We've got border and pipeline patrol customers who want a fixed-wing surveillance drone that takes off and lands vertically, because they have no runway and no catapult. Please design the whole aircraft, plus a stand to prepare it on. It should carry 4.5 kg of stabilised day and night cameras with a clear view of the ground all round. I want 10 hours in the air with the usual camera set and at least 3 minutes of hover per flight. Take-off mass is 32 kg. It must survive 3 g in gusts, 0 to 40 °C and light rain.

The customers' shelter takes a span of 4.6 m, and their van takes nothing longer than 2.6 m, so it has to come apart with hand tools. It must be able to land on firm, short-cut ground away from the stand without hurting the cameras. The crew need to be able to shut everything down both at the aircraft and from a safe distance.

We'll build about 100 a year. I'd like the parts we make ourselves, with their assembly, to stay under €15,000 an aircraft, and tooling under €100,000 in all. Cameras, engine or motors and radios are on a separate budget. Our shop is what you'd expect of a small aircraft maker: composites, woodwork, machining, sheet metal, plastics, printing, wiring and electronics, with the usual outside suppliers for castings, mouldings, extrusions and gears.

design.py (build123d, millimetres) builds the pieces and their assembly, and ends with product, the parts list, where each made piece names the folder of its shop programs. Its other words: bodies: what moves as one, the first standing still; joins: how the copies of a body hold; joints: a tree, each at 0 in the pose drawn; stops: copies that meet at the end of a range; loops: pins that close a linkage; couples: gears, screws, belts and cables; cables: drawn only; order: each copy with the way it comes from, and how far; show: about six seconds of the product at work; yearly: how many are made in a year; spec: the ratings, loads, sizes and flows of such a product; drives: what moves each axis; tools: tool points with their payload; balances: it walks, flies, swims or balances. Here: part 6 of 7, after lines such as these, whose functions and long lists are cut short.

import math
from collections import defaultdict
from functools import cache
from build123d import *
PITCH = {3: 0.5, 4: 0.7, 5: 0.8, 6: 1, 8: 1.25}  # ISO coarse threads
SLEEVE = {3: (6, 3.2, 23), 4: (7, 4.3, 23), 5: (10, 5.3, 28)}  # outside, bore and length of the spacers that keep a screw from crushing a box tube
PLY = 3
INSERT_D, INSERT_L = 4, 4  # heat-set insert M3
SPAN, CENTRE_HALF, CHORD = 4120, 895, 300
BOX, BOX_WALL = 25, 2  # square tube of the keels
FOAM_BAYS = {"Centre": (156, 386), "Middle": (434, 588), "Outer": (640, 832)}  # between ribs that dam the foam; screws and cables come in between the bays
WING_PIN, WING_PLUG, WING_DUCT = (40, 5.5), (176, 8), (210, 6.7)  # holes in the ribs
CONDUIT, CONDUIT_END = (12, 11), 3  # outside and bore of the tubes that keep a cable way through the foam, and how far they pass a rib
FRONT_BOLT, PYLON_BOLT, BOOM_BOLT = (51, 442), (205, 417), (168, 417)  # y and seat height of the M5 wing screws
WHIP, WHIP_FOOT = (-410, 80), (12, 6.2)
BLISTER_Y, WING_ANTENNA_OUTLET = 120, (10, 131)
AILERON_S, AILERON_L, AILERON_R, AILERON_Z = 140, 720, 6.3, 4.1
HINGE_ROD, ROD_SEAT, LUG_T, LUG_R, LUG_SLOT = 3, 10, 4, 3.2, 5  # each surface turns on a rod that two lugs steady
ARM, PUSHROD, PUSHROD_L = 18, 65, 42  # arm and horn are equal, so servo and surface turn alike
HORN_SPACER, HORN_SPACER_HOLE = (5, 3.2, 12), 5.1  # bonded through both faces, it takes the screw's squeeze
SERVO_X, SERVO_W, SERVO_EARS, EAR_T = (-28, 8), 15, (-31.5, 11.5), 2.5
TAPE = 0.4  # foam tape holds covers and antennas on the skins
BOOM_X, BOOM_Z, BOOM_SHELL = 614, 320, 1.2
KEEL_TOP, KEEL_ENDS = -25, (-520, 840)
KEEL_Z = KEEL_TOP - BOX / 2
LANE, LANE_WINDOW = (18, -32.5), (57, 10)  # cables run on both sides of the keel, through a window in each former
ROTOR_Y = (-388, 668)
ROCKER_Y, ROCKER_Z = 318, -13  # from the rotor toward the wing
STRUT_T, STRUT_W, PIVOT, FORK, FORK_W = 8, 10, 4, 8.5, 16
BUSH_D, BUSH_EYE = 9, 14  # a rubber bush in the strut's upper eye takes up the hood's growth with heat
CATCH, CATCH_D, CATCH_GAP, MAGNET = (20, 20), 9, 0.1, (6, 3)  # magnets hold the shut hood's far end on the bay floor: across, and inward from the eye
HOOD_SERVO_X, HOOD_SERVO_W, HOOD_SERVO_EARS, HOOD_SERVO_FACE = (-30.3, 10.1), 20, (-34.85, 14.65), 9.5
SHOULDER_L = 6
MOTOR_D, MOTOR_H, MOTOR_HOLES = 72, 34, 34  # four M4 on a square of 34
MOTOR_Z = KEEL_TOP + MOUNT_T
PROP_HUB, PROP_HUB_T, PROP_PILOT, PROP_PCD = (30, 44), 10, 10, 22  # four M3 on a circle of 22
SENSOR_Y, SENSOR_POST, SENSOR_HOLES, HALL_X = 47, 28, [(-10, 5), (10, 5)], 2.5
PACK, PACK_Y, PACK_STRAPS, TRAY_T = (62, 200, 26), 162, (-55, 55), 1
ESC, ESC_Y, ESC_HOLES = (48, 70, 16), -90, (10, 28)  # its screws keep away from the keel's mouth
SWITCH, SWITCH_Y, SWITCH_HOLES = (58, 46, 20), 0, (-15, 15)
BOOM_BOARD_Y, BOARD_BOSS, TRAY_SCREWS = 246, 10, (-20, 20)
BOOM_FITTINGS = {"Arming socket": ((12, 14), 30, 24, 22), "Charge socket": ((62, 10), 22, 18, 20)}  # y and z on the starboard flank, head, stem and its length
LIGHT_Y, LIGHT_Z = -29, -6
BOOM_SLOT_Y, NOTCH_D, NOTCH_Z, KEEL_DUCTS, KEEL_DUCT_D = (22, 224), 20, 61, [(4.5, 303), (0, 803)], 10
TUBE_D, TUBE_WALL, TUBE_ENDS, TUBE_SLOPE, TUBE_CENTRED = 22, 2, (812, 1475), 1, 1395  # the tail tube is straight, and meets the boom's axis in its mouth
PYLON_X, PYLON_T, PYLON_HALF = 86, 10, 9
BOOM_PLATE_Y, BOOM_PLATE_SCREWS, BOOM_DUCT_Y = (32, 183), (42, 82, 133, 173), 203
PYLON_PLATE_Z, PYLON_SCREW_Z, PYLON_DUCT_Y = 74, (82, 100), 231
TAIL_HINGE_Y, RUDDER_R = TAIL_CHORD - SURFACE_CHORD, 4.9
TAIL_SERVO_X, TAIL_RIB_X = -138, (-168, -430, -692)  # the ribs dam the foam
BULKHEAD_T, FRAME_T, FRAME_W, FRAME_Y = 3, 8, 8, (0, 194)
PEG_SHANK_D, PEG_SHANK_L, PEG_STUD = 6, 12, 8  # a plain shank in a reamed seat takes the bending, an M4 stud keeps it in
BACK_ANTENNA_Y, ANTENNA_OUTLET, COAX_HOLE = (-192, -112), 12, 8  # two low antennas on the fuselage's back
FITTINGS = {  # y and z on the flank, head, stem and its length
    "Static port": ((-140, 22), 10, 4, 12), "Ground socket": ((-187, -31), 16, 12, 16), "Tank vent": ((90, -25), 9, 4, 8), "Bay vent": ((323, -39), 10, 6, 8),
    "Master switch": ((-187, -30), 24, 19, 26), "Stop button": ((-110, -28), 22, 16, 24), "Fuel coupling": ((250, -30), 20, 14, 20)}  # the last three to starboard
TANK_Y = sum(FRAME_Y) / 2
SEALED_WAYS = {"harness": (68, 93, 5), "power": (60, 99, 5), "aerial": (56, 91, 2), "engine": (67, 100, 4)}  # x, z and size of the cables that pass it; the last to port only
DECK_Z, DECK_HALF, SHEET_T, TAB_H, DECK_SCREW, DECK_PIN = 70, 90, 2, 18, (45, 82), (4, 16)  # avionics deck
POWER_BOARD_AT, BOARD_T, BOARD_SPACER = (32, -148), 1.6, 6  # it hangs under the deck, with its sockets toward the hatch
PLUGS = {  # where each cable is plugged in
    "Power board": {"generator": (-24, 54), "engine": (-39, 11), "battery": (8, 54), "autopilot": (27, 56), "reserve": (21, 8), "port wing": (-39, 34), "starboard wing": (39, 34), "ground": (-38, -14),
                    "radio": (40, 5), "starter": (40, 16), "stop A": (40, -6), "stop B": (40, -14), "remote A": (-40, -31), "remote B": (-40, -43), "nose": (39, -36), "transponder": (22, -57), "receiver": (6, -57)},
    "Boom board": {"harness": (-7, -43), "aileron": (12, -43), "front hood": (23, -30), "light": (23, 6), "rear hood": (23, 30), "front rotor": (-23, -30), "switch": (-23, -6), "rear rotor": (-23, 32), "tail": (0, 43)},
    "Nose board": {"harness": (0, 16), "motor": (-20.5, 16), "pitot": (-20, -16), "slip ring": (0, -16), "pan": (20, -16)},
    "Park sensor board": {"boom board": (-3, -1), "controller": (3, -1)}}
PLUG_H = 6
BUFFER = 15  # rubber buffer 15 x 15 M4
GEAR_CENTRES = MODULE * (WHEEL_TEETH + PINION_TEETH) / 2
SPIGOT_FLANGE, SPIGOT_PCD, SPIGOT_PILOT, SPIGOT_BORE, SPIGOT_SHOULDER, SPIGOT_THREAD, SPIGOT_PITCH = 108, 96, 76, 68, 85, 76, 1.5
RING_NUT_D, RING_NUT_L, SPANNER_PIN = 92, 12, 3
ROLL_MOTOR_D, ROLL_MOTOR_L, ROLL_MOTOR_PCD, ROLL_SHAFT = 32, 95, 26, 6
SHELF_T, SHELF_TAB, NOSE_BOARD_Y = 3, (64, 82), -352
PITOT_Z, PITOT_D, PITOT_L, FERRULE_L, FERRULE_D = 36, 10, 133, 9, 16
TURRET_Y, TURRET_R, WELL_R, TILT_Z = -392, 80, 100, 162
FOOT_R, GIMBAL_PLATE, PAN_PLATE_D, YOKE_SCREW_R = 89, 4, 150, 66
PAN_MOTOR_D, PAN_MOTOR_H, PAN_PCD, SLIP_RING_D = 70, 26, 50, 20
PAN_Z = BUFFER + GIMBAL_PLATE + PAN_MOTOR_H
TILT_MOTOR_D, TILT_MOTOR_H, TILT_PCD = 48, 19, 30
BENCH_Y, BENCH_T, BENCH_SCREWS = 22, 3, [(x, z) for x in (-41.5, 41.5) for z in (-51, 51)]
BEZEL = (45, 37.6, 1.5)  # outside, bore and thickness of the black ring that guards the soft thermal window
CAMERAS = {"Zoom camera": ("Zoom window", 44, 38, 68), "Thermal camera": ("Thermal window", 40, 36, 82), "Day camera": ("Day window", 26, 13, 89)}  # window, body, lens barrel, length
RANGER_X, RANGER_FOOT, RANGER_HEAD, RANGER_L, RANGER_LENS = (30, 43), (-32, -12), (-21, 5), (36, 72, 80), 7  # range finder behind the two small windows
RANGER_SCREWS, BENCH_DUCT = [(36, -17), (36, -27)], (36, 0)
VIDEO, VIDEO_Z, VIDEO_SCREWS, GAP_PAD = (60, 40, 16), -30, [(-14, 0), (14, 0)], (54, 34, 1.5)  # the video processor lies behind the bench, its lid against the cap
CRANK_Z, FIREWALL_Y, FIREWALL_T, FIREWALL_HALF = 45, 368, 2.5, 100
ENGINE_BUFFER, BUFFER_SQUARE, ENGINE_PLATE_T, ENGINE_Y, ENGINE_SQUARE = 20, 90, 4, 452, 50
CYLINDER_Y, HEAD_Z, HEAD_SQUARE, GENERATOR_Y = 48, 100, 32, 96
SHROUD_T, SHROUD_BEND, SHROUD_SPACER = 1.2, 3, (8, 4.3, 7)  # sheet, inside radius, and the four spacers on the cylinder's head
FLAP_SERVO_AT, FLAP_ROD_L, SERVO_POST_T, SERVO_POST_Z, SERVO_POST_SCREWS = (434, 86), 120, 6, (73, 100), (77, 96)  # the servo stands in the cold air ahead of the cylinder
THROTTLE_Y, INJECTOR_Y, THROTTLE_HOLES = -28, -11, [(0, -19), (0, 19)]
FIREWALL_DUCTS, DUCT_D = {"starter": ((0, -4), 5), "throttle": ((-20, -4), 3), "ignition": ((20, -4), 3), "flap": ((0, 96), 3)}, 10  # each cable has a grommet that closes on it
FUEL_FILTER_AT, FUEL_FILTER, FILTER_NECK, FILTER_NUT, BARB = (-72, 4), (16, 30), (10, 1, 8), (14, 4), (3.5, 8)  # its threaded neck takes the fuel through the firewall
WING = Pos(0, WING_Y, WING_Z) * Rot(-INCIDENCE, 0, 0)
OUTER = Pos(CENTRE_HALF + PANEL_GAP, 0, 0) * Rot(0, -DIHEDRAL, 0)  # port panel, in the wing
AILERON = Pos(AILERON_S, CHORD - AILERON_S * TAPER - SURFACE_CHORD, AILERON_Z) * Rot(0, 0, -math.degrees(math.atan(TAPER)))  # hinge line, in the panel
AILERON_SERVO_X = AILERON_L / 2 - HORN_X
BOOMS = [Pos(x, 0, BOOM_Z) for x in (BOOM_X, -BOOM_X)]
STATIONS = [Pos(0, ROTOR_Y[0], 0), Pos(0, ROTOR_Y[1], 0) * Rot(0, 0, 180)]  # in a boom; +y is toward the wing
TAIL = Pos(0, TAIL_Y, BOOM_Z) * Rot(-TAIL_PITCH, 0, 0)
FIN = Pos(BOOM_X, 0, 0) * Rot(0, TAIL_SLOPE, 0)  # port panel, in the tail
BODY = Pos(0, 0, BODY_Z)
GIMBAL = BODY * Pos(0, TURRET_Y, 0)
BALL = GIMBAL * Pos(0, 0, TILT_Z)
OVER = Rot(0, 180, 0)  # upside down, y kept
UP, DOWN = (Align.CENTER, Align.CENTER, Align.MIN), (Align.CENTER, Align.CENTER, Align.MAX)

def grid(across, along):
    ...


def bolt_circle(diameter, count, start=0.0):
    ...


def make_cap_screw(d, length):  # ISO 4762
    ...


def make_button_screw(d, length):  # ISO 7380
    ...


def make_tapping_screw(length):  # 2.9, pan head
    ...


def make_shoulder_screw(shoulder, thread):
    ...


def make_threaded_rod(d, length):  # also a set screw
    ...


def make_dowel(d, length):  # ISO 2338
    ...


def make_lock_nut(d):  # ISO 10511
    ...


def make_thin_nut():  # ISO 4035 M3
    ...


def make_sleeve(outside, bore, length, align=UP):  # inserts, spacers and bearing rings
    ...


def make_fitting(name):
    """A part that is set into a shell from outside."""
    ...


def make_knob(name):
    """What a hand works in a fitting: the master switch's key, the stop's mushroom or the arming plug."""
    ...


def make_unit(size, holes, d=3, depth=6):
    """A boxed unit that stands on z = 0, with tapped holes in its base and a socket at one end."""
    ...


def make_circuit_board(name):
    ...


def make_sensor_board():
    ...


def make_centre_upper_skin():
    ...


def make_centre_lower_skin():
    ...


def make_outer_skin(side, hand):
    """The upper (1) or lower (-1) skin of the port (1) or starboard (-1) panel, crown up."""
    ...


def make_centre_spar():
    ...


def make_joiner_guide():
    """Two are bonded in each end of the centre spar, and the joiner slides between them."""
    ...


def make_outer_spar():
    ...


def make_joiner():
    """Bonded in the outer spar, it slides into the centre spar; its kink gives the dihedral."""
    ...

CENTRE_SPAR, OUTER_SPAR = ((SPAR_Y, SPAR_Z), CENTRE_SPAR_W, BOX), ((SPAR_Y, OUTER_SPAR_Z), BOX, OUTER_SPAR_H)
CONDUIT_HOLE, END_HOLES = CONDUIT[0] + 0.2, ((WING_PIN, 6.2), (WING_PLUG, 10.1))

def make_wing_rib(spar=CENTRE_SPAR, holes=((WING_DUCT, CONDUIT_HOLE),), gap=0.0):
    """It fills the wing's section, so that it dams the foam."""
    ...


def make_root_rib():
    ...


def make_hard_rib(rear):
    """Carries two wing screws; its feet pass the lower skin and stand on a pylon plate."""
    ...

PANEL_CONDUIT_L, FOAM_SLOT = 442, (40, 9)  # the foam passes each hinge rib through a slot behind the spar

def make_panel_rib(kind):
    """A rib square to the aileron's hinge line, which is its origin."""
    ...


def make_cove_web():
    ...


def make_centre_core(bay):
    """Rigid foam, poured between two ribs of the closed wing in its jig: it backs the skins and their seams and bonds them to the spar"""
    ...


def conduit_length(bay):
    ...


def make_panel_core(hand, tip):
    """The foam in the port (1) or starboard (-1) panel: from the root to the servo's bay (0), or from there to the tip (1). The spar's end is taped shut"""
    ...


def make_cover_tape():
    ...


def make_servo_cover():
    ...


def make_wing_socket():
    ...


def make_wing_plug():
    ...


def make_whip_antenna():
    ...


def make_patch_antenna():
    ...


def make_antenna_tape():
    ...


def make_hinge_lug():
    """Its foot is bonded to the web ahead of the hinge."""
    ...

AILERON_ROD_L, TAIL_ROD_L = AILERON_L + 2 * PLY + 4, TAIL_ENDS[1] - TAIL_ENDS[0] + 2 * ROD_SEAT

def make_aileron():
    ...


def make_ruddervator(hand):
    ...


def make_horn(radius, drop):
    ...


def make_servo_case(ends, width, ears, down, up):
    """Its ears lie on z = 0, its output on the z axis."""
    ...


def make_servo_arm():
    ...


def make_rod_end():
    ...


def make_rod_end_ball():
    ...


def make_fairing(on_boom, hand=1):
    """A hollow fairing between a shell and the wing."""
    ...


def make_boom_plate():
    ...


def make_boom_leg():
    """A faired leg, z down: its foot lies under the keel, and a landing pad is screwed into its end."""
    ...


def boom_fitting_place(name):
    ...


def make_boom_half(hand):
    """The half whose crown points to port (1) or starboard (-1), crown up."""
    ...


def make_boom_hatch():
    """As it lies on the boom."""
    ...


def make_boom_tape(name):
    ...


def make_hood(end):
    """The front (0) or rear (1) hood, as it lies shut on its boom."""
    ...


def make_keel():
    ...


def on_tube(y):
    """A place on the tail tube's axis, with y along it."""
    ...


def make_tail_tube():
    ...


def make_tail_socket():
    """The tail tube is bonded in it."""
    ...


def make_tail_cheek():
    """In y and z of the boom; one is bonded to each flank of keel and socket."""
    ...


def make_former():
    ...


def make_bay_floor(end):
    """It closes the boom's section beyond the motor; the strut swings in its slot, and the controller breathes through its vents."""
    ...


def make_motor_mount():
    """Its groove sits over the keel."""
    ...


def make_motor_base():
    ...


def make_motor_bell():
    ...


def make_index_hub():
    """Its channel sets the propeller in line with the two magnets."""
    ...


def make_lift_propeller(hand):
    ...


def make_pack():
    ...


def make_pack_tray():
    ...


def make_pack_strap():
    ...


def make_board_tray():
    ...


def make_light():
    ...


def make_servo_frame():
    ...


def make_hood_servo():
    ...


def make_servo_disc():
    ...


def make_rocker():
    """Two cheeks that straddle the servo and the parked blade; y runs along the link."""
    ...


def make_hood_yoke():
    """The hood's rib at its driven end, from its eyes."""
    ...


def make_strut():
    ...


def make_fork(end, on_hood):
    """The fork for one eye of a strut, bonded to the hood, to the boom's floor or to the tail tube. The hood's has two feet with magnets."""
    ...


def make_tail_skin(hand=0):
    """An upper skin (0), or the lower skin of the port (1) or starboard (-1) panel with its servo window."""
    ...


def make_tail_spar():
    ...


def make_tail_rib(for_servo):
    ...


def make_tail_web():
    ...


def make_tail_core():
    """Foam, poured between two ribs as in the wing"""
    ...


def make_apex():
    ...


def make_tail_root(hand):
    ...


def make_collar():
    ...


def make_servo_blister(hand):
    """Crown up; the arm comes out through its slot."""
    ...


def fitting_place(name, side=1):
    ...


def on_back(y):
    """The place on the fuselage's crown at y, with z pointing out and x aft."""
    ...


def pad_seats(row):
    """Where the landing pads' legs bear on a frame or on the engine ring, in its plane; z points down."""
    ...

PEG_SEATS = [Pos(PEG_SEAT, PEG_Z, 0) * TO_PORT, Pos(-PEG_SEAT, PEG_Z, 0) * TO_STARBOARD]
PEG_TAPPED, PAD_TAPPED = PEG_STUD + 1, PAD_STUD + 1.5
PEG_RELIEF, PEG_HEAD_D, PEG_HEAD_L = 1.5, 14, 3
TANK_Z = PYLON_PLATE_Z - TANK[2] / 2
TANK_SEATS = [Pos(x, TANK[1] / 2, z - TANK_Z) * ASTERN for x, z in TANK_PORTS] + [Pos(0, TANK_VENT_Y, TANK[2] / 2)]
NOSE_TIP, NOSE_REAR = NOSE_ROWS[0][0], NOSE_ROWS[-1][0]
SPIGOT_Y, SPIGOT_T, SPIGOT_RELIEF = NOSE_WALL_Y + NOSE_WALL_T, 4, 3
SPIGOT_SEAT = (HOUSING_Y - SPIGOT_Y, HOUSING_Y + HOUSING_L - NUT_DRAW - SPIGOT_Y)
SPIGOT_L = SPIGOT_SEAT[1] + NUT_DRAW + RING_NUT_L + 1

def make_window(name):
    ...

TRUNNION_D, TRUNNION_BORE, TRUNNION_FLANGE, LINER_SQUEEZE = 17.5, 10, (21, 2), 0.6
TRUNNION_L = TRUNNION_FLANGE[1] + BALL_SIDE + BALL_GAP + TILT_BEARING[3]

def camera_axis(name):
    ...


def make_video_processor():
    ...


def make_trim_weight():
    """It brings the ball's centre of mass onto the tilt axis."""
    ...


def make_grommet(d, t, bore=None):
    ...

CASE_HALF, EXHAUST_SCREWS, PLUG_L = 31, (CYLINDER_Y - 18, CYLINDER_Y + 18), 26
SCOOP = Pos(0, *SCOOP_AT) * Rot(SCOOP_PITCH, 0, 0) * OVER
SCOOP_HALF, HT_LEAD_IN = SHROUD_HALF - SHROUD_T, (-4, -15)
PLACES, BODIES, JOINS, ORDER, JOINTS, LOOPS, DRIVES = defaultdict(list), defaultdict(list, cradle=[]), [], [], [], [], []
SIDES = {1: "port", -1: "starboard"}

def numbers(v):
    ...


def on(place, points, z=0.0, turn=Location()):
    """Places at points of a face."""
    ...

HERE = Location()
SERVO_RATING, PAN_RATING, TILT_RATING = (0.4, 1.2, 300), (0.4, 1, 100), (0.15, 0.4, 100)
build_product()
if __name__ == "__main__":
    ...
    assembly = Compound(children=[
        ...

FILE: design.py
        *[at * make_video_processor() for at in PLACES["Video processor"]],  # Video processor
        *[at * make_trim_weight() for at in PLACES["Trim weight"]],  # Trim weight
        *[at * make_window("Zoom window") for at in PLACES["Zoom window"]],  # Zoom window
        *[at * make_window("Thermal window") for at in PLACES["Thermal window"]],  # Thermal window
        *[at * make_sleeve(*BEZEL) for at in PLACES["Window bezel"]],  # Window bezel
        *[at * make_window("Day window") for at in PLACES["Day window"]],  # Day window
        *[at * make_window("Laser window") for at in PLACES["Laser window"]],  # Laser window
        *[at * make_window("Pointer window") for at in PLACES["Pointer window"]],  # Pointer window
        *[at * make_centre_spar() for at in PLACES["Centre spar"]],  # Centre spar
        *[at * make_joiner_guide() for at in PLACES["Joiner guide"]],  # Joiner guide
        *[at * make_hard_rib(PYLON_BOLT) for at in PLACES["Pylon rib"]],  # Pylon rib
        *[at * make_hard_rib(BOOM_BOLT) for at in PLACES["Boom rib"]],  # Boom rib
        *[at * make_wing_rib() for at in PLACES["Wing rib"]],  # Wing rib
        *[at * make_wing_rib(CENTRE_SPAR, END_HOLES) for at in PLACES["End rib"]],  # End rib
        *[at * make_wing_socket() for at in PLACES["Wing socket"]],  # Wing socket
        *[at * make_centre_upper_skin() for at in PLACES["Centre upper skin"]],  # Centre upper skin
        *[at * make_centre_lower_skin() for at in PLACES["Centre lower skin"]],  # Centre lower skin
        *[at * make_centre_core("Centre") for at in PLACES["Centre core"]],  # Centre core
        *[at * make_centre_core("Middle") for at in PLACES["Middle core"]],  # Middle core
        *[at * make_centre_core("Outer") for at in PLACES["Outer core"]],  # Outer core
        *[at * make_sleeve(*CONDUIT, conduit_length("Centre"), Align.CENTER) for at in PLACES["Centre conduit"]],  # Centre conduit
        *[at * make_sleeve(*CONDUIT, conduit_length("Middle"), Align.CENTER) for at in PLACES["Middle conduit"]],  # Middle conduit
        *[at * make_sleeve(*CONDUIT, conduit_length("Outer"), Align.CENTER) for at in PLACES["Outer conduit"]],  # Outer conduit
        *[at * make_whip_antenna() for at in PLACES["Whip antenna"]],  # Whip antenna
        *[at * make_patch_antenna() for at in PLACES["Satellite antenna"]],  # Satellite antenna
        *[at * make_antenna_tape() for at in PLACES["Antenna tape"]],  # Antenna tape
        *[at * make_sleeve(*WHIP_FOOT, TAPE) for at in PLACES["Whip tape"]],  # Whip tape
        *[at * make_outer_spar() for at in PLACES["Outer spar"]],  # Outer spar
        *[at * make_joiner() for at in PLACES["Wing joiner"]],  # Wing joiner
        *[at * make_dowel(6, 20) for at in PLACES["Wing pin"]],  # Wing pin
        *[at * make_wing_plug() for at in PLACES["Wing plug"]],  # Wing plug
        *[at * make_root_rib() for at in PLACES["Root rib"]],  # Root rib
        *[at * make_panel_rib("inner hinge") for at in PLACES["Inner hinge rib"]],  # Inner hinge rib
        *[at * make_panel_rib("middle") for at in PLACES["Middle rib"]],  # Middle rib
        *[at * make_panel_rib("servo") for at in PLACES["Aileron servo rib"]],  # Aileron servo rib
        *[at * make_panel_rib("outer") for at in PLACES["Outer rib"]],  # Outer rib
        *[at * make_panel_rib("outer hinge") for at in PLACES["Outer hinge rib"]],  # Outer hinge rib
        *[at * make_cove_web() for at in PLACES["Cove web"]],  # Cove web
        *[at * make_outer_skin(1, 1) for at in PLACES["Port upper skin"]],  # Port upper skin
        *[at * make_outer_skin(-1, 1) for at in PLACES["Port lower skin"]],  # Port lower skin
        *[at * make_outer_skin(1, -1) for at in PLACES["Starboard upper skin"]],  # Starboard upper skin
        *[at * make_outer_skin(-1, -1) for at in PLACES["Starboard lower skin"]],  # Starboard lower skin
        *[at * make_sleeve(*CONDUIT, PANEL_CONDUIT_L, Align.CENTER) for at in PLACES["Panel conduit"]],  # Panel conduit
        *[at * make_panel_core(1, 0) for at in PLACES["Port core"]],  # Port core
        *[at * make_panel_core(1, 1) for at in PLACES["Port tip core"]],  # Port tip core
        *[at * make_panel_core(-1, 0) for at in PLACES["Starboard core"]],  # Starboard core
        *[at * make_panel_core(-1, 1) for at in PLACES["Starboard tip core"]],  # Starboard tip core
        *[at * make_aileron() for at in PLACES["Aileron"]],  # Aileron
        *[at * make_horn(AILERON_R, AILERON_Z) for at in PLACES["Aileron horn"]],  # Aileron horn
        *[at * make_sleeve(*HORN_SPACER) for at in PLACES["Horn spacer"]],  # Horn spacer
        *[at * make_hinge_lug() for at in PLACES["Hinge lug"]],  # Hinge lug
        *[at * make_dowel(HINGE_ROD, AILERON_ROD_L) for at in PLACES["Aileron rod"]],  # Aileron rod
        *[at * make_dowel(HINGE_ROD, TAIL_ROD_L) for at in PLACES["Tail rod"]],  # Tail rod
        *[at * make_servo_cover() for at in PLACES["Servo cover"]],  # Servo cover
        *[at * make_cover_tape() for at in PLACES["Cover tape"]],  # Cover tape
        *[at * make_servo_case(SERVO_X, SERVO_W, SERVO_EARS, 20, 8) for at in PLACES["Servo"]],  # Servo
        *[at * make_servo_arm() for at in PLACES["Servo arm"]],  # Servo arm
        *[at * make_threaded_rod(3, PUSHROD_L) for at in PLACES["Pushrod"]],  # Pushrod
        *[at * make_rod_end() for at in PLACES["Rod end"]],  # Rod end
        *[at * make_rod_end_ball() for at in PLACES["Rod end ball"]],  # Rod end ball
        *[at * make_keel() for at in PLACES["Keel"]],  # Keel
        *[at * make_tail_cheek() for at in PLACES["Tail cheek"]],  # Tail cheek
        *[at * make_tail_socket() for at in PLACES["Tail socket"]],  # Tail socket
        *[at * make_tail_tube() for at in PLACES["Tail tube"]],  # Tail tube
        *[at * make_boom_plate() for at in PLACES["Boom pylon plate"]],  # Boom pylon plate
        *[at * make_boom_leg() for at in PLACES["Boom leg"]],  # Boom leg
        *[at * make_fairing(True) for at in PLACES["Boom pylon fairing"]],  # Boom pylon fairing
        *[at * make_former() for at in PLACES["Former"]],  # Former
        *[at * make_bay_floor(0) for at in PLACES["Front bay floor"]],  # Front bay floor
        *[at * make_bay_floor(1) for at in PLACES["Rear bay floor"]],  # Rear bay floor
        *[at * make_boom_half(1) for at in PLACES["Boom left half"]],  # Boom left half
        *[at * make_boom_half(-1) for at in PLACES["Boom right half"]],  # Boom right half
        *[at * make_boom_tape("Nose seam tape") for at in PLACES["Nose seam tape"]],  # Nose seam tape
        *[at * make_boom_tape("Belly seam tape") for at in PLACES["Belly seam tape"]],  # Belly seam tape
        *[at * make_boom_tape("Crown seam tape") for at in PLACES["Crown seam tape"]],  # Crown seam tape
        *[at * make_boom_hatch() for at in PLACES["Boom hatch"]],  # Boom hatch
        *[at * make_fitting("Arming socket") for at in PLACES["Arming socket"]],  # Arming socket
        *[at * make_knob("Arming socket") for at in PLACES["Arming plug"]],  # Arming plug
        *[at * make_fitting("Charge socket") for at in PLACES["Charge socket"]],  # Charge socket
        *[at * make_unit(SWITCH, [(0, y) for y in SWITCH_HOLES]) for at in PLACES["Arming switch"]],  # Arming switch
        *[at * make_board_tray() for at in PLACES["Board tray"]],  # Board tray
        *[at * make_circuit_board("Boom board") for at in PLACES["Boom board"]],  # Boom board
        *[at * make_motor_mount() for at in PLACES["Motor mount"]],  # Motor mount
        *[at * make_motor_base() for at in PLACES["Lift motor base"]],  # Lift motor base
        *[at * make_motor_bell() for at in PLACES["Lift motor bell"]],  # Lift motor bell
        *[at * make_index_hub() for at in PLACES["Index hub"]],  # Index hub
        *[at * make_dowel(*MAGNET) for at in PLACES["Magnet"]],  # Magnet
        *[at * make_lift_propeller(1) for at in PLACES["Lift propeller left"]],  # Lift propeller left
        *[at * make_lift_propeller(-1) for at in PLACES["Lift propeller right"]],  # Lift propeller right
        *[at * make_sleeve(6, 3.2, SENSOR_POST) for at in PLACES["Sensor post"]],  # Sensor post
        *[at * make_sensor_board() for at in PLACES["Park sensor board"]],  # Park sensor board
        *[at * make_unit(ESC, [(0, y) for y in ESC_HOLES]) for at in PLACES["Motor controller"]],  # Motor controller
        *[at * make_pack_tray() for at in PLACES["Pack tray"]],  # Pack tray
        *[at * make_pack() for at in PLACES["Lift pack"]],  # Lift pack
        *[at * make_pack_strap() for at in PLACES["Pack strap"]],  # Pack strap
        *[at * make_light() for at in PLACES["Port light"]],  # Port light
        *[at * make_light() for at in PLACES["Starboard light"]],  # Starboard light
        *[at * make_servo_frame() for at in PLACES["Servo frame"]],  # Servo frame
        *[at * make_hood_servo() for at in PLACES["Hood servo"]],  # Hood servo
        *[at * make_servo_disc() for at in PLACES["Hood servo disc"]],  # Hood servo disc
        *[at * make_rocker() for at in PLACES["Rocker"]],  # Rocker
        *[at * make_dowel(PIVOT, 8) for at in PLACES["Idler pin"]],  # Idler pin
        *[at * make_shoulder_screw(SHOULDER_L, 4) for at in PLACES["Shoulder screw"]],  # Shoulder screw
        *[at * make_shoulder_screw(FORK_W, 6) for at in PLACES["Strut screw"]],  # Strut screw
        *[at * make_strut() for at in PLACES["Strut"]],  # Strut
        *[at * make_sleeve(BUSH_D + 0.2, PIVOT + 0.05, STRUT_T) for at in PLACES["Strut bush"]],  # Strut bush
        *[at * make_dowel(PIVOT, FORK_W) for at in PLACES["Strut pin"]],  # Strut pin
        *[at * make_dowel(*DECK_PIN) for at in PLACES["Deck pin"]],  # Deck pin
        *[at * make_fork(0, False) for at in PLACES["Floor fork"]],  # Floor fork
        *[at * make_fork(1, False) for at in PLACES["Tube fork"]],  # Tube fork
        *[at * make_fork(0, True) for at in PLACES["Front hood fork"]],  # Front hood fork
        *[at * make_fork(1, True) for at in PLACES["Rear hood fork"]],  # Rear hood fork
        *[at * make_hood_yoke() for at in PLACES["Hood yoke"]],  # Hood yoke
        *[at * make_hood(0) for at in PLACES["Front hood"]],  # Front hood
        *[at * make_hood(1) for at in PLACES["Rear hood"]],  # Rear hood
        *[at * make_apex() for at in PLACES["Tail apex"]],  # Tail apex
        *[at * make_tail_spar() for at in PLACES["Tail spar"]],  # Tail spar
        *[at * make_tail_rib(False) for at in PLACES["Tail rib"]],  # Tail rib
        *[at * make_tail_rib(True) for at in PLACES["Tail servo rib"]],  # Tail servo rib
        *[at * make_tail_web() for at in PLACES["Tail web"]],  # Tail web
        *[at * make_tail_skin() for at in PLACES["Tail upper skin"]],  # Tail upper skin
        *[at * make_tail_skin(1) for at in PLACES["Port tail skin"]],  # Port tail skin
        *[at * make_tail_skin(-1) for at in PLACES["Starboard tail skin"]],  # Starboard tail skin
        *[at * make_tail_core() for at in PLACES["Tail core"]],  # Tail core
        *[at * make_tail_root(1) for at in PLACES["Port tail root"]],  # Port tail root
        *[at * make_tail_root(-1) for at in PLACES["Starboard tail root"]],  # Starboard tail root
        *[at * make_collar() for at in PLACES["Tail collar"]],  # Tail collar
        *[at * make_servo_blister(1) for at in PLACES["Port servo blister"]],  # Port servo blister
        *[at * make_servo_blister(-1) for at in PLACES["Starboard servo blister"]],  # Starboard servo blister
        *[at * make_ruddervator(1) for at in PLACES["Port ruddervator"]],  # Port ruddervator
        *[at * make_ruddervator(-1) for at in PLACES["Starboard ruddervator"]],  # Starboard ruddervator
        *[at * make_horn(RUDDER_R, 0) for at in PLACES["Tail horn"]],  # Tail horn
        *[at * make_grommet(DUCT_D, FIREWALL_T, 3) for at in PLACES["Grommet"]],  # Grommet
        *[at * make_grommet(DUCT_D, FIREWALL_T, 5) for at in PLACES["Starter grommet"]],  # Starter grommet
        *[at * make_grommet(KEEL_DUCT_D, BOX_WALL) for at in PLACES["Keel grommet"]],  # Keel grommet
        *[at * make_grommet(KEEL_DUCT_D, SHROUD_T) for at in PLACES["Scoop grommet"]],  # Scoop grommet
        *[at * make_grommet(KEEL_DUCT_D, BENCH_T) for at in PLACES["Bench grommet"]],  # Bench grommet
        *[at * make_sleeve(TRUNNION_BORE + 2 * LINER_SQUEEZE, 3, TRUNNION_L, DOWN) for at in PLACES["Trunnion liner"]],  # Trunnion liner
        *[at * make_sleeve(*SLEEVE[3]) for at in PLACES["Tube spacer M3"]],  # Tube spacer M3
        *[at * make_sleeve(*SLEEVE[4]) for at in PLACES["Tube spacer M4"]],  # Tube spacer M4
        *[at * make_sleeve(*SLEEVE[5]) for at in PLACES["Tube spacer M5"]],  # Tube spacer M5
        *[at * make_sleeve(6, 3.2, BOARD_SPACER) for at in PLACES["Board spacer"]],  # Board spacer
        *[at * make_sleeve(INSERT_D, 3, INSERT_L, DOWN) for at in PLACES["Insert M3"]],  # Insert M3
        *[at * make_tapping_screw(9.5) for at in PLACES["Tapping screw"]],  # Tapping screw
        *[at * make_threaded_rod(3, 4) for at in PLACES["Set screw M3x4"]],  # Set screw M3x4
        *[at * make_threaded_rod(4, 8) for at in PLACES["Brass-tipped screw"]],  # Brass-tipped screw
        *[at * make_button_screw(3, 8) for at in PLACES["Black screw M3x8"]],  # Black screw M3x8
        *[at * make_button_screw(4, 14) for at in PLACES["Black screw M4x14"]],  # Black screw M4x14
        *[at * make_cap_screw(3, 40) for at in PLACES["Cap screw M3x40"]],  # Cap screw M3x40
        *[at * make_cap_screw(5, 14) for at in PLACES["Cap screw M5x14"]],  # Cap screw M5x14
        *[at * make_cap_screw(5, 25) for at in PLACES["Cap screw M5x25"]],  # Cap screw M5x25
        *[at * make_cap_screw(5, 50) for at in PLACES["Cap screw M5x50"]],  # Cap screw M5x50
        *[at * make_cap_screw(5, 70) for at in PLACES["Cap screw M5x70"]],  # Cap screw M5x70
        *[at * make_thin_nut() for at in PLACES["Thin nut M3"]],  # Thin nut M3
        *[at * make_lock_nut(3) for at in PLACES["Lock nut M3"]],  # Lock nut M3
        *[at * make_lock_nut(4) for at in PLACES["Lock nut M4"]],  # Lock nut M4
        *[at * make_lock_nut(5) for at in PLACES["Lock nut M5"]],  # Lock nut M5
        *[at * make_lock_nut(6) for at in PLACES["Lock nut M6"]],  # Lock nut M6
        *[at * make_lock_nut(8) for at in PLACES["Lock nut M8"]],  # Lock nut M8
        *[at * make_button_screw(3, 5) for at in PLACES["Screw M3x5"]],  # Screw M3x5
        *[at * make_button_screw(3, 6) for at in PLACES["Screw M3x6"]],  # Screw M3x6
        *[at * make_button_screw(3, 8) for at in PLACES["Screw M3x8"]],  # Screw M3x8
        *[at * make_button_screw(3, 10) for at in PLACES["Screw M3x10"]],  # Screw M3x10
        *[at * make_button_screw(3, 12) for at in PLACES["Screw M3x12"]],  # Screw M3x12
        *[at * make_button_screw(3, 14) for at in PLACES["Screw M3x14"]],  # Screw M3x14
        *[at * make_button_screw(3, 16) for at in PLACES["Screw M3x16"]],  # Screw M3x16
        *[at * make_button_screw(3, 18) for at in PLACES["Screw M3x18"]],  # Screw M3x18
        *[at * make_button_screw(3, 20) for at in PLACES["Screw M3x20"]],  # Screw M3x20
        *[at * make_button_screw(3, 25) for at in PLACES["Screw M3x25"]],  # Screw M3x25
        *[at * make_button_screw(3, 30) for at in PLACES["Screw M3x30"]],  # Screw M3x30
        *[at * make_button_screw(3, 35) for at in PLACES["Screw M3x35"]],  # Screw M3x35
        *[at * make_button_screw(4, 6) for at in PLACES["Screw M4x6"]],  # Screw M4x6
        *[at * make_button_screw(4, 8) for at in PLACES["Screw M4x8"]],  # Screw M4x8
        *[at * make_button_screw(4, 10) for at in PLACES["Screw M4x10"]],  # Screw M4x10
        *[at * make_button_screw(4, 14) for at in PLACES["Screw M4x14"]],  # Screw M4x14
        *[at * make_button_screw(4, 16) for at in PLACES["Screw M4x16"]],  # Screw M4x16
        *[at * make_button_screw(4, 30) for at in PLACES["Screw M4x30"]],  # Screw M4x30
        *[at * make_button_screw(4, 40) for at in PLACES["Screw M4x40"]],  # Screw M4x40
        *[at * make_button_screw(5, 12) for at in PLACES["Screw M5x12"]],  # Screw M5x12
        *[at * make_button_screw(5, 16) for at in PLACES["Screw M5x16"]],  # Screw M5x16
        *[at * make_button_screw(5, 20) for at in PLACES["Screw M5x20"]],  # Screw M5x20
        *[at * make_button_screw(5, 40) for at in PLACES["Screw M5x40"]],  # Screw M5x40
        *[at * make_button_screw(6, 10) for at in PLACES["Screw M6x10"]],  # Screw M6x10
    ])


# ---------------------------------------------------------------- Product

GREY, BLACK = "#c9cbd0 paint", "#1b1c1d paint"
ALLOY, HARD_ALLOY, SHEET_ALLOY = "aluminium 6061-T6", "aluminium 7075-T6", "aluminium 5052-H32"


def made(material, finish, *names, **more):
    return {name: {"folder": name.lower().replace(" ", "_").replace("-", "_"), "material": material, "finish": finish, **more} for name in names}


def bought(what, material, finish, grams, threads=(), **more):
    return {"bought": what, "material": material, "finish": finish, "grams": grams, **({"threads": list(threads)} if threads else {}), **more}


def threads(d, places, depth, male=False, pitch=None):
    """Threads that go down from each place."""
    return [{"male": male, "d": d, "pitch": pitch or PITCH[d], "from": numbers(at.position), "to": numbers((at * Pos(0, 0, -depth)).position)} for at in places]


def boxed(what, grams, holes, d=3, depth=6, finish="black anodised"):
    return bought(what, "aluminium", finish, grams, threads(d, on(HERE, holes, 0, OVER), depth))


def carbon(section, length, grams_a_mm):
    return bought(f"roll-wrapped high-modulus carbon tube {section}, with glass veil, cut to {length}", "carbon fibre", "black plastic", round(grams_a_mm * length))


def buffer(size, d, stud, grams):
    return bought(f"rubber buffer mount {size} x {size} M{d}, stud {stud} mm and tapped hole", "steel", "black", grams, threads(d, [HERE], stud, True) + threads(d, [Pos(0, 0, size)], d + 1))


STANDARDS = {"Screw": "ISO7380", "Black screw": "ISO7380", "Cap screw": "ISO4762", "Set screw": "ISO4026", "Lock nut": "ISO10511", "Thin nut": "ISO4035"}
LIFT_MOTOR = f"brushless outrunner motor {MOTOR_D} x {MOTOR_H}, 44 V 3.5 kW, 190 Kv"

ENGINE_UNIT = "two-stroke petrol motor 28 cc 2.5 hp with 28 V 150 W starter-generator, Hall sensors and crank sensor"
SERVO, HOOD_SERVO_UNIT = "metal-geared servo 15 mm, 7.4 V, 1.2 N m and 1.8 A at stall", "metal-geared servo 20 mm with position output, 18 to 32 V, 3.2 N m and 0.8 A at stall"
ROLL_MOTOR = f"planetary gear motor {ROLL_MOTOR_D} mm, 24 V, 70 rpm, 1.8 N m, 3 N m at 1.5 A, with absolute encoder and power-off brake"
PAN_MOTOR, TILT_MOTOR = (f"hollow-shaft gimbal motor {d} mm, 12 V, {peak} N m peak, with encoder and driver" for d, peak in ((PAN_MOTOR_D, PAN_RATING[1]), (TILT_MOTOR_D, TILT_RATING[1])))
ROLL_BEARING, SLIP_RING = "sealed ball bearing 61816, 80 x 100 x 10", "capsule slip ring 20 mm, 18 ways, 2 A, two pairs for 100 Mbit Ethernet, with flange"
THROTTLE, ROD_END = "throttle body 14 mm with injector and servo", "ball link M3"
MASTER_SWITCH, STOP_BUTTON = "battery isolator key switch 19 mm, 48 V 30 A", "latching stop button 16 mm with guard collar, two normally closed contacts, twist to release"
ARMING_PLUG = "arming plug and panel socket 24 mm, 60 V 200 A peak, with spark suppressor"
FOAM = "two-part polyurethane pouring resin, which rises to a rigid foam of 32 kg/m3"
HOOD_NAMES = [f"{side} {end} hood rocker" for side in SIDES.values() for end in ("front", "rear")]
ROTOR_TURNS = {"port front rotor": -1, "port rear rotor": 1, "starboard front rotor": 1, "starboard rear rotor": -1}


def via(frame, *points, body="airframe", hand=1):
    """Corners of a cable's way, on one body."""
    return [(body, Vector(hand * p.X, p.Y, p.Z)) for p in ((frame * Pos(*point)).position for point in points)]


def cable(d, corners, finish="black rubber"):
    """A cable along its corners, each rounded at a little over three diameters."""
    ways = [(b - a).normalized() for (_, a), (_, b) in zip(corners, corners[1:])]
    through = [(*corners[0], ways[0])]
    for (body, p), a, b in zip(corners[1:], ways, ways[1:]):
        t = max(3.2 * d * math.tan(math.radians(a.get_angle(b)) / 2), 1)
        through += [(body, p - a * t, a), (body, p + b * t, b)]
    return {"d": d, "finish": finish, "through": [[body, numbers(p), numbers(way)] for body, p, way in through + [(*corners[-1], ways[-1])]]}


def plugged(place, board, plug, rise, body="airframe"):
    """A cable's first corners: it rises from its plug."""
    return via(place * Pos(*PLUGS[board][plug], BOARD_T + PLUG_H), (0, 0, 0), (0, 0, rise), body=body)


POWER_BOARD = BODY * Pos(*POWER_BOARD_AT, DECK_Z - BOARD_SPACER) * OVER
NOSE_BOARD = BODY * Pos(0, NOSE_BOARD_Y, -SHELF_T - BOARD_SPACER) * OVER
POLES = (("red rubber", 16.5, 15.3), ("black rubber", 24.2, 20.2))  # the packs' and the controllers' leads lie so far from the keel's middle
PACK_LEAD, CONTROLLER_LEAD = 7.5, 4.5  # silicone cable of 16 and 6 mm2
HOSE = "#d8c878 rubber"


def behind(name, out, side=1, across=0.0):
    """A cable's last corners: it runs straight into the back of a fitting in the fuselage."""
    length = FITTINGS[name][3]
    return via(BODY * Pos(0, across, 0) * fitting_place(name, side), (0, 0, -length - out), (0, 0, -length))


def boom_cables(hand):
    boom, lane, wall = BOOMS[hand < 0], LANE[1], 35.3
    board = boom * Pos(0, BOOM_BOARD_Y, KEEL_TOP + BOARD_BOSS)
    cables = []
    for station, rotor_y, end, s in zip(STATIONS, ROTOR_Y, ("front", "rear"), (-1, 1)):
        pack, esc, servo = rotor_y - s * (PACK_Y + PACK[1] / 2), rotor_y - s * ESC_Y, rotor_y - s * (ROCKER_Y - HOOD_SERVO_X[0])
        for finish, x, u in POLES:
            cables.append(cable(PACK_LEAD, via(boom, (x, pack, -17), (x, pack - s * 28, lane), (x, s * 22, lane), (x, s * 9, KEEL_TOP)), finish))
            cables.append(cable(CONTROLLER_LEAD, via(boom, (-u, s * 10, KEEL_TOP), (-u, s * 19, lane), (-u, esc - s * 24, lane), (-u, esc - s * 15, KEEL_TOP)), finish))
        cables.append(cable(3, via(boom, (-LANE[0], pack, -17), (-31.5, pack - s * 12, -16.5), (-31.5, s * 36, -16.5), (-24, s * SWITCH[1] / 2, -16.5))))
        cables += [cable(3.5, via(boom * station, (x, ESC_Y + ESC[1] / 2, -16.5), (x, 3.2 - MOTOR_D / 2, -16.5))) for x in (-4, 0, 4)]
        near = BOOM_BOARD_Y + s * 46
        run = [(30, 192, -12), (30, 40, -12), (28, 10, 4)] if s < 0 else []
        cables.append(cable(2.5, plugged(board, "Boom board", f"{end} hood", 16) + via(boom, *run, (-6, servo + s * 8, 9), (-6, servo + s * 8, ROCKER_Z + HOOD_SERVO_W / 2))))
        across, along = PLUGS["Park sensor board"]["controller"]
        sensor, under = rotor_y - s * (SENSOR_Y + along), MOTOR_Z + SENSOR_POST
        cables.append(cable(2.5, plugged(board, "Boom board", f"{end} rotor", 16) + via(boom, (-wall, near + s * 10, -14.5), (-wall, sensor, -14.5), (-across, sensor, -12), (-across, sensor, under))))
        cables.append(cable(2.5, via(boom, (across, sensor, under), (across, sensor, -12), (wall, sensor, -17), (wall, esc - s * 20, -17), (ESC[0] / 2, esc, -17))))
    (x, y, z), (u, v, w) = ((boom_fitting_place(name) * Pos(0, 0, -size[3])).position for name, size in BOOM_FITTINGS.items())
    cables += [cable(PACK_LEAD, via(boom, (x, y + s * 4, z), (x + 15, y + s * 4, z - 2), (x + 25, y + s * 4, KEEL_TOP + SWITCH[2])), "red rubber") for s in (1, -1)]
    cables.append(cable(5, via(boom, (u, v, w), (u + 9, v - 5, w - 4), (-9, 34, -12), (-9, SWITCH[1] / 2, -12))))
    cables.append(cable(3, plugged(board, "Boom board", "switch", 22) + via(boom, (-15, 190, -6), (-15, 60, -12), (-15, SWITCH[1] / 2, -12))))
    cables.append(cable(2.5, plugged(board, "Boom board", "light", 30) + via(boom, (hand * 16, 220, 24), (hand * 10, 180, 24), (hand * 10, LIGHT_Y + 4, 20), (hand * 22, LIGHT_Y, LIGHT_Z), (hand * 36, LIGHT_Y, LIGHT_Z))))
    way_in, way_out = KEEL_DUCTS
    cables.append(cable(2.5, plugged(board, "Boom board", "tail", 22) + via(boom, (way_in[0], way_in[1] + 3, 15), (*way_in, KEEL_Z), (5.5, way_in[1] + 11, KEEL_Z), (5.5, way_out[1] - 30, KEEL_Z), (*way_out, KEEL_Z),
                                                                            *(tuple(on_tube(y).position) for y in (way_out[1], TUBE_ENDS[1])))
                        + via(TAIL * FIN, (-2, 54, 0), (TAIL_SERVO_X + 8, 54, 0), hand=hand)))
    cables.append(cable(3, plugged(board, "Boom board", "aileron", 16) + via(boom, (0, BOOM_DUCT_Y + 4, 36)) + via(HERE, (BOOM_X, BOOM_DUCT_Y + 4, 417), hand=hand)
                        + via(WING, (FOAM_BAYS["Outer"][1] + 12, *WING_DUCT), (CENTRE_HALF - 32, *WING_PLUG), (CENTRE_HALF - 22, *WING_PLUG), hand=hand)))
    cables.append(cable(3, via(WING, (CENTRE_HALF + 22, *WING_PLUG), hand=hand) + via(WING * OUTER, (PLY + PANEL_CONDUIT_L + 4, *WING_PLUG), hand=hand)
                        + via(WING * OUTER * AILERON, (AILERON_SERVO_X - 20, -PUSHROD - 2, 3), hand=hand)))
    start, (x, z, _) = plugged(POWER_BOARD, "Power board", f"{SIDES[hand]} wing", 20), SEALED_WAYS["harness"]
    cables.append(cable(5, start + via(BODY, (x, -52, 36), (x, -52, z), (x, FRAME_Y[1] + 8, z), (PYLON_X, PYLON_DUCT_Y - 2.5, 104), hand=hand) + via(HERE, (PYLON_X, PYLON_DUCT_Y - 2.5, 415), hand=hand)
                           + via(WING, (135, WING_DUCT[0], WING_DUCT[1] + 2), (576, WING_DUCT[0], WING_DUCT[1] + 2), hand=hand) + via(HERE, (BOOM_X, BOOM_DUCT_Y - 2.5, 419.5), hand=hand)
                           + via(boom, (0, BOOM_DUCT_Y - 2.5, 40)) + plugged(board, "Boom board", "harness", 12)[::-1]))
    return cables


def body_cables():
    def power(plug, rise):
        return plugged(POWER_BOARD, "Power board", plug, rise)

    def coax(hand):
        x, z, _ = SEALED_WAYS["aerial"]
        return via(BODY, (x, -100, z), (x, FRAME_Y[1] + 10, z), (PYLON_X, PYLON_DUCT_Y + 3.5, 97), hand=hand) + via(HERE, (PYLON_X, PYLON_DUCT_Y + 3.5, 412.5), hand=hand)

    def to_controller(hand):
        x, z, _ = SEALED_WAYS["power"]
        return via(BODY, (x, -38, 28), (x, -38, z), (x, FRAME_Y[1] + 20, z), (14, 300, 60), (14, wall - 22, 60), hand=hand)

    def through_wall(name, before, after):
        (x, z), _ = FIREWALL_DUCTS[name]
        return via(BODY, (x, wall - before, z), (x, wall + after, z))

    def from_tank(port, out):
        return via(BODY * Pos(0, TANK_Y, TANK_Z) * TANK_SEATS[port], (0, 0, 12), (0, 0, out))

    def from_back(which, z):
        outlet = (on_back(BACK_ANTENNA_Y[which]) * Pos(-ANTENNA_OUTLET, 0, 0)).position
        return via(BODY, tuple(outlet), (0, outlet.Y, z))

    wall, plug, injector, outlet = FIREWALL_Y, CRANK_Z + HEAD_Z + PLUG_L + 16, ENGINE_Y + INJECTOR_Y, WING_ANTENNA_OUTLET[0]
    filter_x, filter_z = FUEL_FILTER_AT
    return [
        cable(5, via(BODY, (30, -134, 90), (30, -114, 90), (-97, -114, 86), (-97, -150, 20)) + behind("Master switch", 26, -1, 5)),
        cable(4, power("battery", 20) + via(BODY, (-40, -120, 0)) + behind("Master switch", 40, -1)),
        cable(5, behind("Master switch", 20, -1, -6)[::-1] + via(BODY, (-84, -165, 5), (-76, -86, 10), (-76, -86, DECK_Z - 16))),
        cable(5, via(BODY, (-60, -86, DECK_Z - 16), (-60, -86, 28)) + to_controller(-1)),
        *[cable(2.5, power(f"stop {line}", rise) + behind("Stop button", 30, -1, across)) for line, rise, across in (("A", 24, 3), ("B", 28, -3))],
        *[cable(2.5, power(f"remote {line}", 10) + via(BODY, (95, y, 46), (95, y, 77), (57, y, 77))) for line, y in (("A", -179), ("B", -191))],
        cable(2.5, power("starter", 12) + via(BODY, (-20, -86, 44), (-46, -86, 44), (-46, -86, DECK_Z - 16))),
        cable(5, power("generator", 20) + to_controller(1)),
        cable(4, power("engine", 28) + via(BODY, (77, -62, 28), (77, -62, 100), (67, -15, 100), (67, FRAME_Y[1] + 20, 100), (24, 300, 52), (24, wall - 22, 52))),
        cable(3, power("autopilot", 12) + via(BODY, (5, -52, 44), (5, -52, 87))),
        cable(2.5, power("reserve", 12) + via(BODY, (12, -52, 44), (12, -52, 87))),
        cable(3, power("radio", 16) + via(BODY, (-34, -140, 39), (-34, -140, 50))),
        cable(2.5, power("transponder", 12) + via(BODY, (-95, -210, 44), (-95, -218, 80), (-78, -218, 80))),
        cable(2.5, power("receiver", 12) + via(BODY, (95, -212, 44), (95, -216, 77), (35, -216, 77))),
        cable(2, from_back(0, 103) + via(BODY, (0, -222, 103), (0, -222, 90))),
        cable(2, from_back(1, 103) + via(BODY, (-30, -128, 103), (-30, -200, 103), (-9, -222, 103), (-9, -222, 90))),
        cable(5, power("ground", 30) + behind("Ground socket", 28)),
        cable(2, via(BODY, (35, -232, 82), (86, -232, 82), (86, -130, 84)) + coax(1) + via(WING, (50, 236, 6), (outlet, 226, 7), (outlet, 165, 20), (outlet, 143, 22.8), (outlet, 134, 23.2), (outlet, 128, 26.5))),
        cable(2, via(BODY, (-59, -193, 81), (-59, -105, 80), (-56, -80, 91)) + coax(-1)[1:]
              + via(WING, (-140, WING_DUCT[0], WING_DUCT[1] - 3), (WHIP[0], WING_DUCT[0], WING_DUCT[1] - 3), (WHIP[0], 150, -5), (WHIP[0], WHIP[1] + 3, -6.5))),
        cable(5, via(BODY, (0, wall - 22, 29), (0, wall - 39, 29)) + through_wall("starter", 39, 52) + via(BODY, (-50, 470, 8), (-46, 540, CRANK_Z), (-19, 540, CRANK_Z))),
        cable(3, via(BODY, (-20, wall - 14, 14)) + through_wall("throttle", 14, 42) + via(BODY, (-48, ENGINE_Y + THROTTLE_Y, 16), (-48, ENGINE_Y + THROTTLE_Y, CRANK_Z), (-34, ENGINE_Y + THROTTLE_Y, CRANK_Z))),
        cable(3, via(BODY, (0, wall - 14, 76)) + through_wall("flap", 14, 32) + via(BODY, (19, 414, FLAP_SERVO_AT[1]), (-0.5, 421, FLAP_SERVO_AT[1]))),
        cable(3, via(BODY, (20, wall - 14, 14)) + through_wall("ignition", 14, 16) + via(BODY, (20, wall + 16, -19))),
        cable(3, via(BODY, (-30, wall - 11, 55), (-55, wall - 11, 55))),
        cable(2.5, via(BODY, (30, wall - 11, 55), (48, wall - 11, 55))),
        cable(2, via(BODY, (30, wall - 19, 22), (38, wall - 19, 22), (38, wall - 22, -25), (48, wall - 22, -25))),
        cable(5, via(BODY, (0, ENGINE_Y + CYLINDER_Y - 18, plug), (2, 460, plug - 2)) + via(BODY * SCOOP, (*HT_LEAD_IN, -22), (*HT_LEAD_IN, 9))
              + via(BODY, (10, 456, 112), (30, 422, 100), (72, 408, 60), (72, 404, -36), (28, wall + 18, -36))),
        cable(5, from_tank(0, 40) + via(BODY, (63, 290, -41), (63, wall - 34, -41)), HOSE),  # tank to lift pump
        cable(5, via(BODY, (63, wall - 34, -18), (63, 250, -18), (78, 250, 70), (78, wall - 90, 70)), HOSE),  # on to the header's top
        cable(5, via(BODY, (58, wall - 90, 71), (58, 256, 71)) + from_tank(2, 36)[::-1], HOSE),  # the surplus takes the air back to the tank
        cable(5, via(BODY, (48, 304, 20), (-64, 304, 22), (-64, wall - 40, 22)), HOSE),  # header's floor to pressure pump
        cable(5, via(BODY, (-64, wall - 40, 38), (-64, 304, 38), (48, 304, 38)), HOSE),  # regulator to header
        cable(5, via(BODY, (-78, wall - 40, 60), (-78, 290, 60), (filter_x, 290, filter_z), (filter_x, wall - FUEL_FILTER[1] - BARB[1], filter_z)), HOSE),
        cable(5, via(BODY, (filter_x, wall + FILTER_NECK[2] + BARB[1], filter_z), (filter_x, wall + 42, filter_z), (-62, injector, CRANK_Z), (-24, injector, CRANK_Z)), HOSE),
        cable(5, from_tank(1, 50) + behind("Fuel coupling", 26, -1), HOSE),
        cable(4, from_tank(3, 34) + via(BODY, (72, 159, 107), (102, 156, 92), (119, 152, 66), (121, 120, 20), (125, 90, -6), (125, 90, -23)), HOSE),
        *[cable(3, via(BODY, (s * 18, -30, 87), (s * 18, -30, 18), (s * 55, -70, 14)) + behind("Static port", 18, s), HOSE) for s in (1, -1)],
    ]


def nose_cables():
    def board(plug, rise):
        return plugged(NOSE_BOARD, "Nose board", plug, rise, "nose roll")

    def nose(*points):
        return via(BODY, *points, body="nose roll")

    def turret(*points):
        return via(GIMBAL, *points, body="pan")

    def ball(*points):
        return via(BALL, *points, body="tilt")

    zoom, heat, (day_x, day_z) = map(camera_axis, CAMERAS)
    top, back, lid, duct = PAN_Z + GIMBAL_PLATE, BENCH_Y + BENCH_T, VIDEO_Z + VIDEO[1] / 2, BENCH_DUCT[0]
    return [
        cable(5, plugged(POWER_BOARD, "Power board", "nose", 56) + via(BODY, (0, -212, 0)) + nose((0, -270, 0), (0, -305, -34)) + board("harness", 18)[::-1]),
        cable(4, nose((-5, TURRET_Y, BUFFER - 2), (-5, TURRET_Y, -45), (-12, -310, -48), (-8, -272, -6)) + via(BODY, (-8, -205, -8), (-45, -170, 15), (-45, -170, 50)), "#2f5fa8 rubber"),
        cable(3, via(BODY, (0, -40, 87), (0, -40, 30), (8, -120, 8), (10, -200, 6)) + nose((-2, -240, 12), (9, -275, -2), (30, -310, -40), (30, -430, -30), (0, -540, PITOT_Z), (0, NOSE_TIP + 36, PITOT_Z)), HOSE),
        cable(3, board("motor", 30) + nose((10, -340, -55), (6, -340, -GEAR_CENTRES + 13.7))),
        cable(2.5, board("pitot", 12) + nose((16, -440, -22), (-8, -540, 24), (-4, -584, 30), (-3.5, NOSE_TIP + 26, PITOT_Z - 1.5))),
        cable(3, board("slip ring", 10) + nose((0, TURRET_Y, -26.6), (0, TURRET_Y, BUFFER - 2))),
        cable(2.5, board("pan", 10) + nose((-42, TURRET_Y, -26.6), (-44, TURRET_Y, 25), (-PAN_MOTOR_D / 2, TURRET_Y, 25))),
        cable(2.5, turret((-1.5, 0, top), (-1.5, 0, top + 14), (-58, 0, top + 30), (-58, 0, TILT_Z - TILT_MOTOR_D / 2))),
        cable(3, turret((1.5, 0, top), (1.5, 0, top + 14), (70, 0, top + 30), (70, 0, TILT_Z), (58, 0, TILT_Z)) + ball((duct, 0, 0), (duct, back + 14, 1), (24, back + 16, lid))),
        cable(2, ball((duct, 10, RANGER_FOOT[1]), (duct, 10, -1.7), (duct, back + 8, -1.7), (27, back + 10, lid))),
        cable(2, ball((day_x, back, day_z - 2), (day_x, back + BOARD_SPACER, day_z - 2))),
        *[cable(2, ball((x, back, z), (x, back + 12, z), (0.6 * x, back + 14, lid))) for x, z in (zoom, heat)],
    ]


# Lift rail, 44.4 V, 81 A in hover and 165 A peak in each boom: two plugged packs, put in series by the arming plug in the boom's flank, feed the arming switch,
#   all by 16 mm2 leads; a pair of 6 mm2 leads to each 100 A controller, and three phases to its motor. A pulse on ARM latches the switch on; only a pulse on DISARM
#   or the loss of both stop lines opens it. It reports volts, amps and the packs' temperatures. Each pack's balance and thermistor lead is plugged to the switch's
#   terminal block, from which the charge socket takes all cell taps. Each park sensor board passes the throttle signal on to its controller.
# Main rail, 28 V, 5.4 A from the generator and peaks to 12 A from the backup battery, with the ground socket as a third source: each is fused and
#   has a diode, and all three feed the rail through the stop relay on the power board. The battery passes the master switch first; from there a lead of its own feeds the starter through the starter switch.
#   One harness goes up each pylon to a boom board, with a switched 5 A feed for the servos and a 0.5 A feed for the board's controller, which runs on either.
#   The two hood servos (0.8 A each) hang on the switched feed by a fuse each.
# Servo rails, 7.4 V, 5 A: made on each boom board for the aileron and ruddervator servos (1.8 A each, fused singly) and the light: 3.7 A in all.
# Avionics rails, 12 V: the power board makes 5 A for radio, transponder, engine controller and autopilot, and by a second converter 1 A for the satellite receiver
#   and the autopilot's other input. Every user has its own fuse. The engine controller drives ignition, both pumps, injector, throttle and flap; its inverter
#   starts the engine in the air, and parks the pusher level for take-off and landing.
# Stop: two lines, RUN A and RUN B, each from the main rail by its own fuse and plugs, through one contact of the stop button and one of the stop receiver.
#   Either line keeps the aircraft flying, and the boom boards report a broken one. The button, or the radio stop from outside the rotors' reach, opens both;
#   with no processor between, that cuts both arming switches, the starter switch, the engine controller's ignition, pumps and servos, and the power board's
#   switches for all wing, tail and hood servos and for the nose, whose roll brake then holds.
#   The radio stop also trips the stop relay, through the other contacts of both its channels in series; a capacitor carries that pulse to its end.
#   The main rail is then dead, and both stop lines with it. The relay is set again when a source comes on after all were off.
# Nose rail, 12 V, 5 A: made on the nose board for the pitot's heater, the pan motor and, through the slip ring, the tilt motor, cameras,
#   range finder and video processor. That board drives the roll motor (1.5 A) and lifts its brake from the main rail, behind the nose's switch and a 5 A fuse.
# Video: each camera feeds the processor in the ball, whose H.265 streams (25 Mbit/s) go by Ethernet through slip ring and roll spigot to the radio.
# Harnesses and aerial leads part at in-line plugs over the belly hatch, in the pylon fairings and in the tail tubes, and have slack for that; drawn as plain cable
CABLES = boom_cables(1) + boom_cables(-1) + body_cables() + nose_cables()

product = {
    "name": "Twin-boom VTOL surveillance aircraft",
    "yearly": 100,
    "pieces": {
        **made("PC", GREY, "Centre upper skin", "Centre lower skin", "Port upper skin", "Port lower skin", "Starboard upper skin", "Starboard lower skin", "Aileron",
               "Tail upper skin", "Port tail skin", "Starboard tail skin", "Port ruddervator", "Starboard ruddervator"),
        **made("PET", GREY, "Upper shell", "Lower shell"),  # petrol does not craze it
        **made("PC", GREY, "Boom left half", "Boom right half", "Front hood", "Rear hood", inside=BLACK),
        **made("ASA", GREY, "Nose cone", inside=BLACK),
        **made("PA12", GREY, "Port cowl", "Starboard cowl", inside=BLACK),
        **made("PA12", GREY, "Port pylon fairing", "Starboard pylon fairing", "Boom pylon fairing", "Belly hatch", "Spinner", "Motor yoke", "Bearing yoke", "Camera ball",
               "Tail apex", "Port tail root", "Starboard tail root", "Port servo blister", "Starboard servo blister", "Boom hatch"),
        **made("PA12", "black plastic", "Joiner guide", "Pitot boss", "Hatch frame", "Board tray", "Servo frame", "Hood yoke", "Floor fork", "Tube fork", "Front hood fork", "Rear hood fork", "Hinge lug"),
        **made("plywood", "birch", "Wing rib", "End rib", "Root rib", "Middle rib", "Outer rib", "Cove web", "Tail rib", "Tail web"),
        **made("plywood", GREY, "Inner hinge rib", "Outer hinge rib"),
        **made("plywood", BLACK, "Former", "Front bay floor", "Rear bay floor"),
        **made(HARD_ALLOY, "black anodised", "Wing joiner"),
        **made(ALLOY, "aluminium", "Pylon rib", "Boom rib", "Aileron servo rib", "Tail servo rib", "Tail spar", "Pylon plate", "Boom pylon plate",
               "Front ring", "Engine ring", "Nose lug", "Bearing spacer", "Tilt trunnion", "Engine plate", "Engine spacer", "Spinner backplate", "Propeller washer", "Camera bench", "Pan plate", "Pitot ferrule",
               "Front longeron", "Rear longeron", "Servo post"),
        **made(ALLOY, "black anodised", "Boom leg", "Tail socket", "Tail cheek", "Aileron horn", "Tail horn", "Tail collar", "Motor mount", "Index hub", "Strut", "Front bulkhead", "Nose bulkhead", "Foot plate", "Roll housing"),
        **made(ALLOY, "aluminium", "Roll spigot", threads=threads(SPIGOT_THREAD, [Pos(0, 0, SPIGOT_L)], SPIGOT_L - SPIGOT_SEAT[1] - SPIGOT_RELIEF, True, SPIGOT_PITCH)),
        **made(ALLOY, "aluminium", "Ring nut", threads=threads(SPIGOT_THREAD, [Pos(0, 0, RING_NUT_L)], RING_NUT_L, False, SPIGOT_PITCH)),
        **{name: piece for rear, frame in enumerate(("Front frame", "Rear frame")) for name, piece in made(ALLOY, "aluminium", frame, threads=(
            threads(4, [seat * Pos(0, 0, -PEG_SHANK_L - PEG_RELIEF) for seat in PEG_SEATS], PEG_TAPPED - PEG_RELIEF) + threads(5, pad_seats(rear), PAD_TAPPED))).items()},
        **made("alloy steel 42CrMo4", "zinc steel", "Cradle peg", threads=threads(4, [Pos(0, 0, -PEG_SHANK_L - PEG_RELIEF)], PEG_STUD - PEG_RELIEF, True)),
        **made("aluminium A356", GREY, "Ball cap"),
        **made("rubber EPDM", "black rubber", "Ball seal"),
        **made("PET", "clear", "Vapour wall"),
        **made("brass C360", "brass", "Roll pinion", "Trim weight"),
        **made(SHEET_ALLOY, "aluminium", "Avionics deck", "Firewall"),
        **made(SHEET_ALLOY, "black anodised", "Gimbal shelf", "Window bezel", "Rocker", "Pack tray", "Shroud", "Scoop", "Flap bracket", "Cooling flap"),
        **made("HDPE", "white plastic", "Tank"),
        **made(SHEET_ALLOY, GREY, "Servo cover"),
        **made(SHEET_ALLOY, BLACK, "Cradle deck"),
        **made(ALLOY, BLACK, "Cradle spine", "Cross plate", "Foot bar", "A-frame"),
        **made("HDPE", "black plastic", "Cradle foot"),
        **made("FR4", "green", "Power board", "Boom board", "Nose board", "Park sensor board"),
        "Lift motor base": bought(LIFT_MOTOR, "aluminium", "black anodised", 265, threads(4, on(HERE, grid(MOTOR_HOLES, MOTOR_HOLES), 0, OVER), 6)),
        "Lift motor bell": bought(LIFT_MOTOR, "steel", "black anodised", 160, threads(3, on(HERE, bolt_circle(PROP_PCD, 4, 45), MOTOR_H), 6.6)),
        "Lift propeller left": bought("carbon propeller 23 x 10, anticlockwise", "carbon fibre", "black plastic", 62),
        "Lift propeller right": bought("carbon propeller 23 x 10, clockwise", "carbon fibre", "black plastic", 62),
        "Motor controller": boxed("brushless motor controller 50 V 100 A with position hold", 95, [(0, y) for y in ESC_HOLES]),
        "Lift pack": bought("lithium polymer pack 6S 22.2 V 5.5 Ah 35C with protection board, thermistor, power socket and balance socket", "lithium polymer", "black plastic", 720),
        "Arming switch": boxed("latching solid-state arming switch 60 V 200 A with fuse, set and reset inputs, two stop inputs, voltage and current sensors and a terminal block", 80, [(0, y) for y in SWITCH_HOLES]),
        "Arming socket": bought(ARMING_PLUG, "PA6", "black plastic", 20),
        "Arming plug": bought(ARMING_PLUG, "PA6", "#c0281e plastic", 14),
        "Charge socket": bought("circular panel socket 18 mm, 16 ways, 7 A, with cap", "aluminium", "black anodised", 12),
        "Master switch": bought(MASTER_SWITCH, "PA6", "black plastic", 22),
        "Master key": bought(MASTER_SWITCH, "PA6", "#c0281e plastic", 4),
        "Stop button": bought(STOP_BUTTON, "PA6", "#e0b818 plastic", 10),
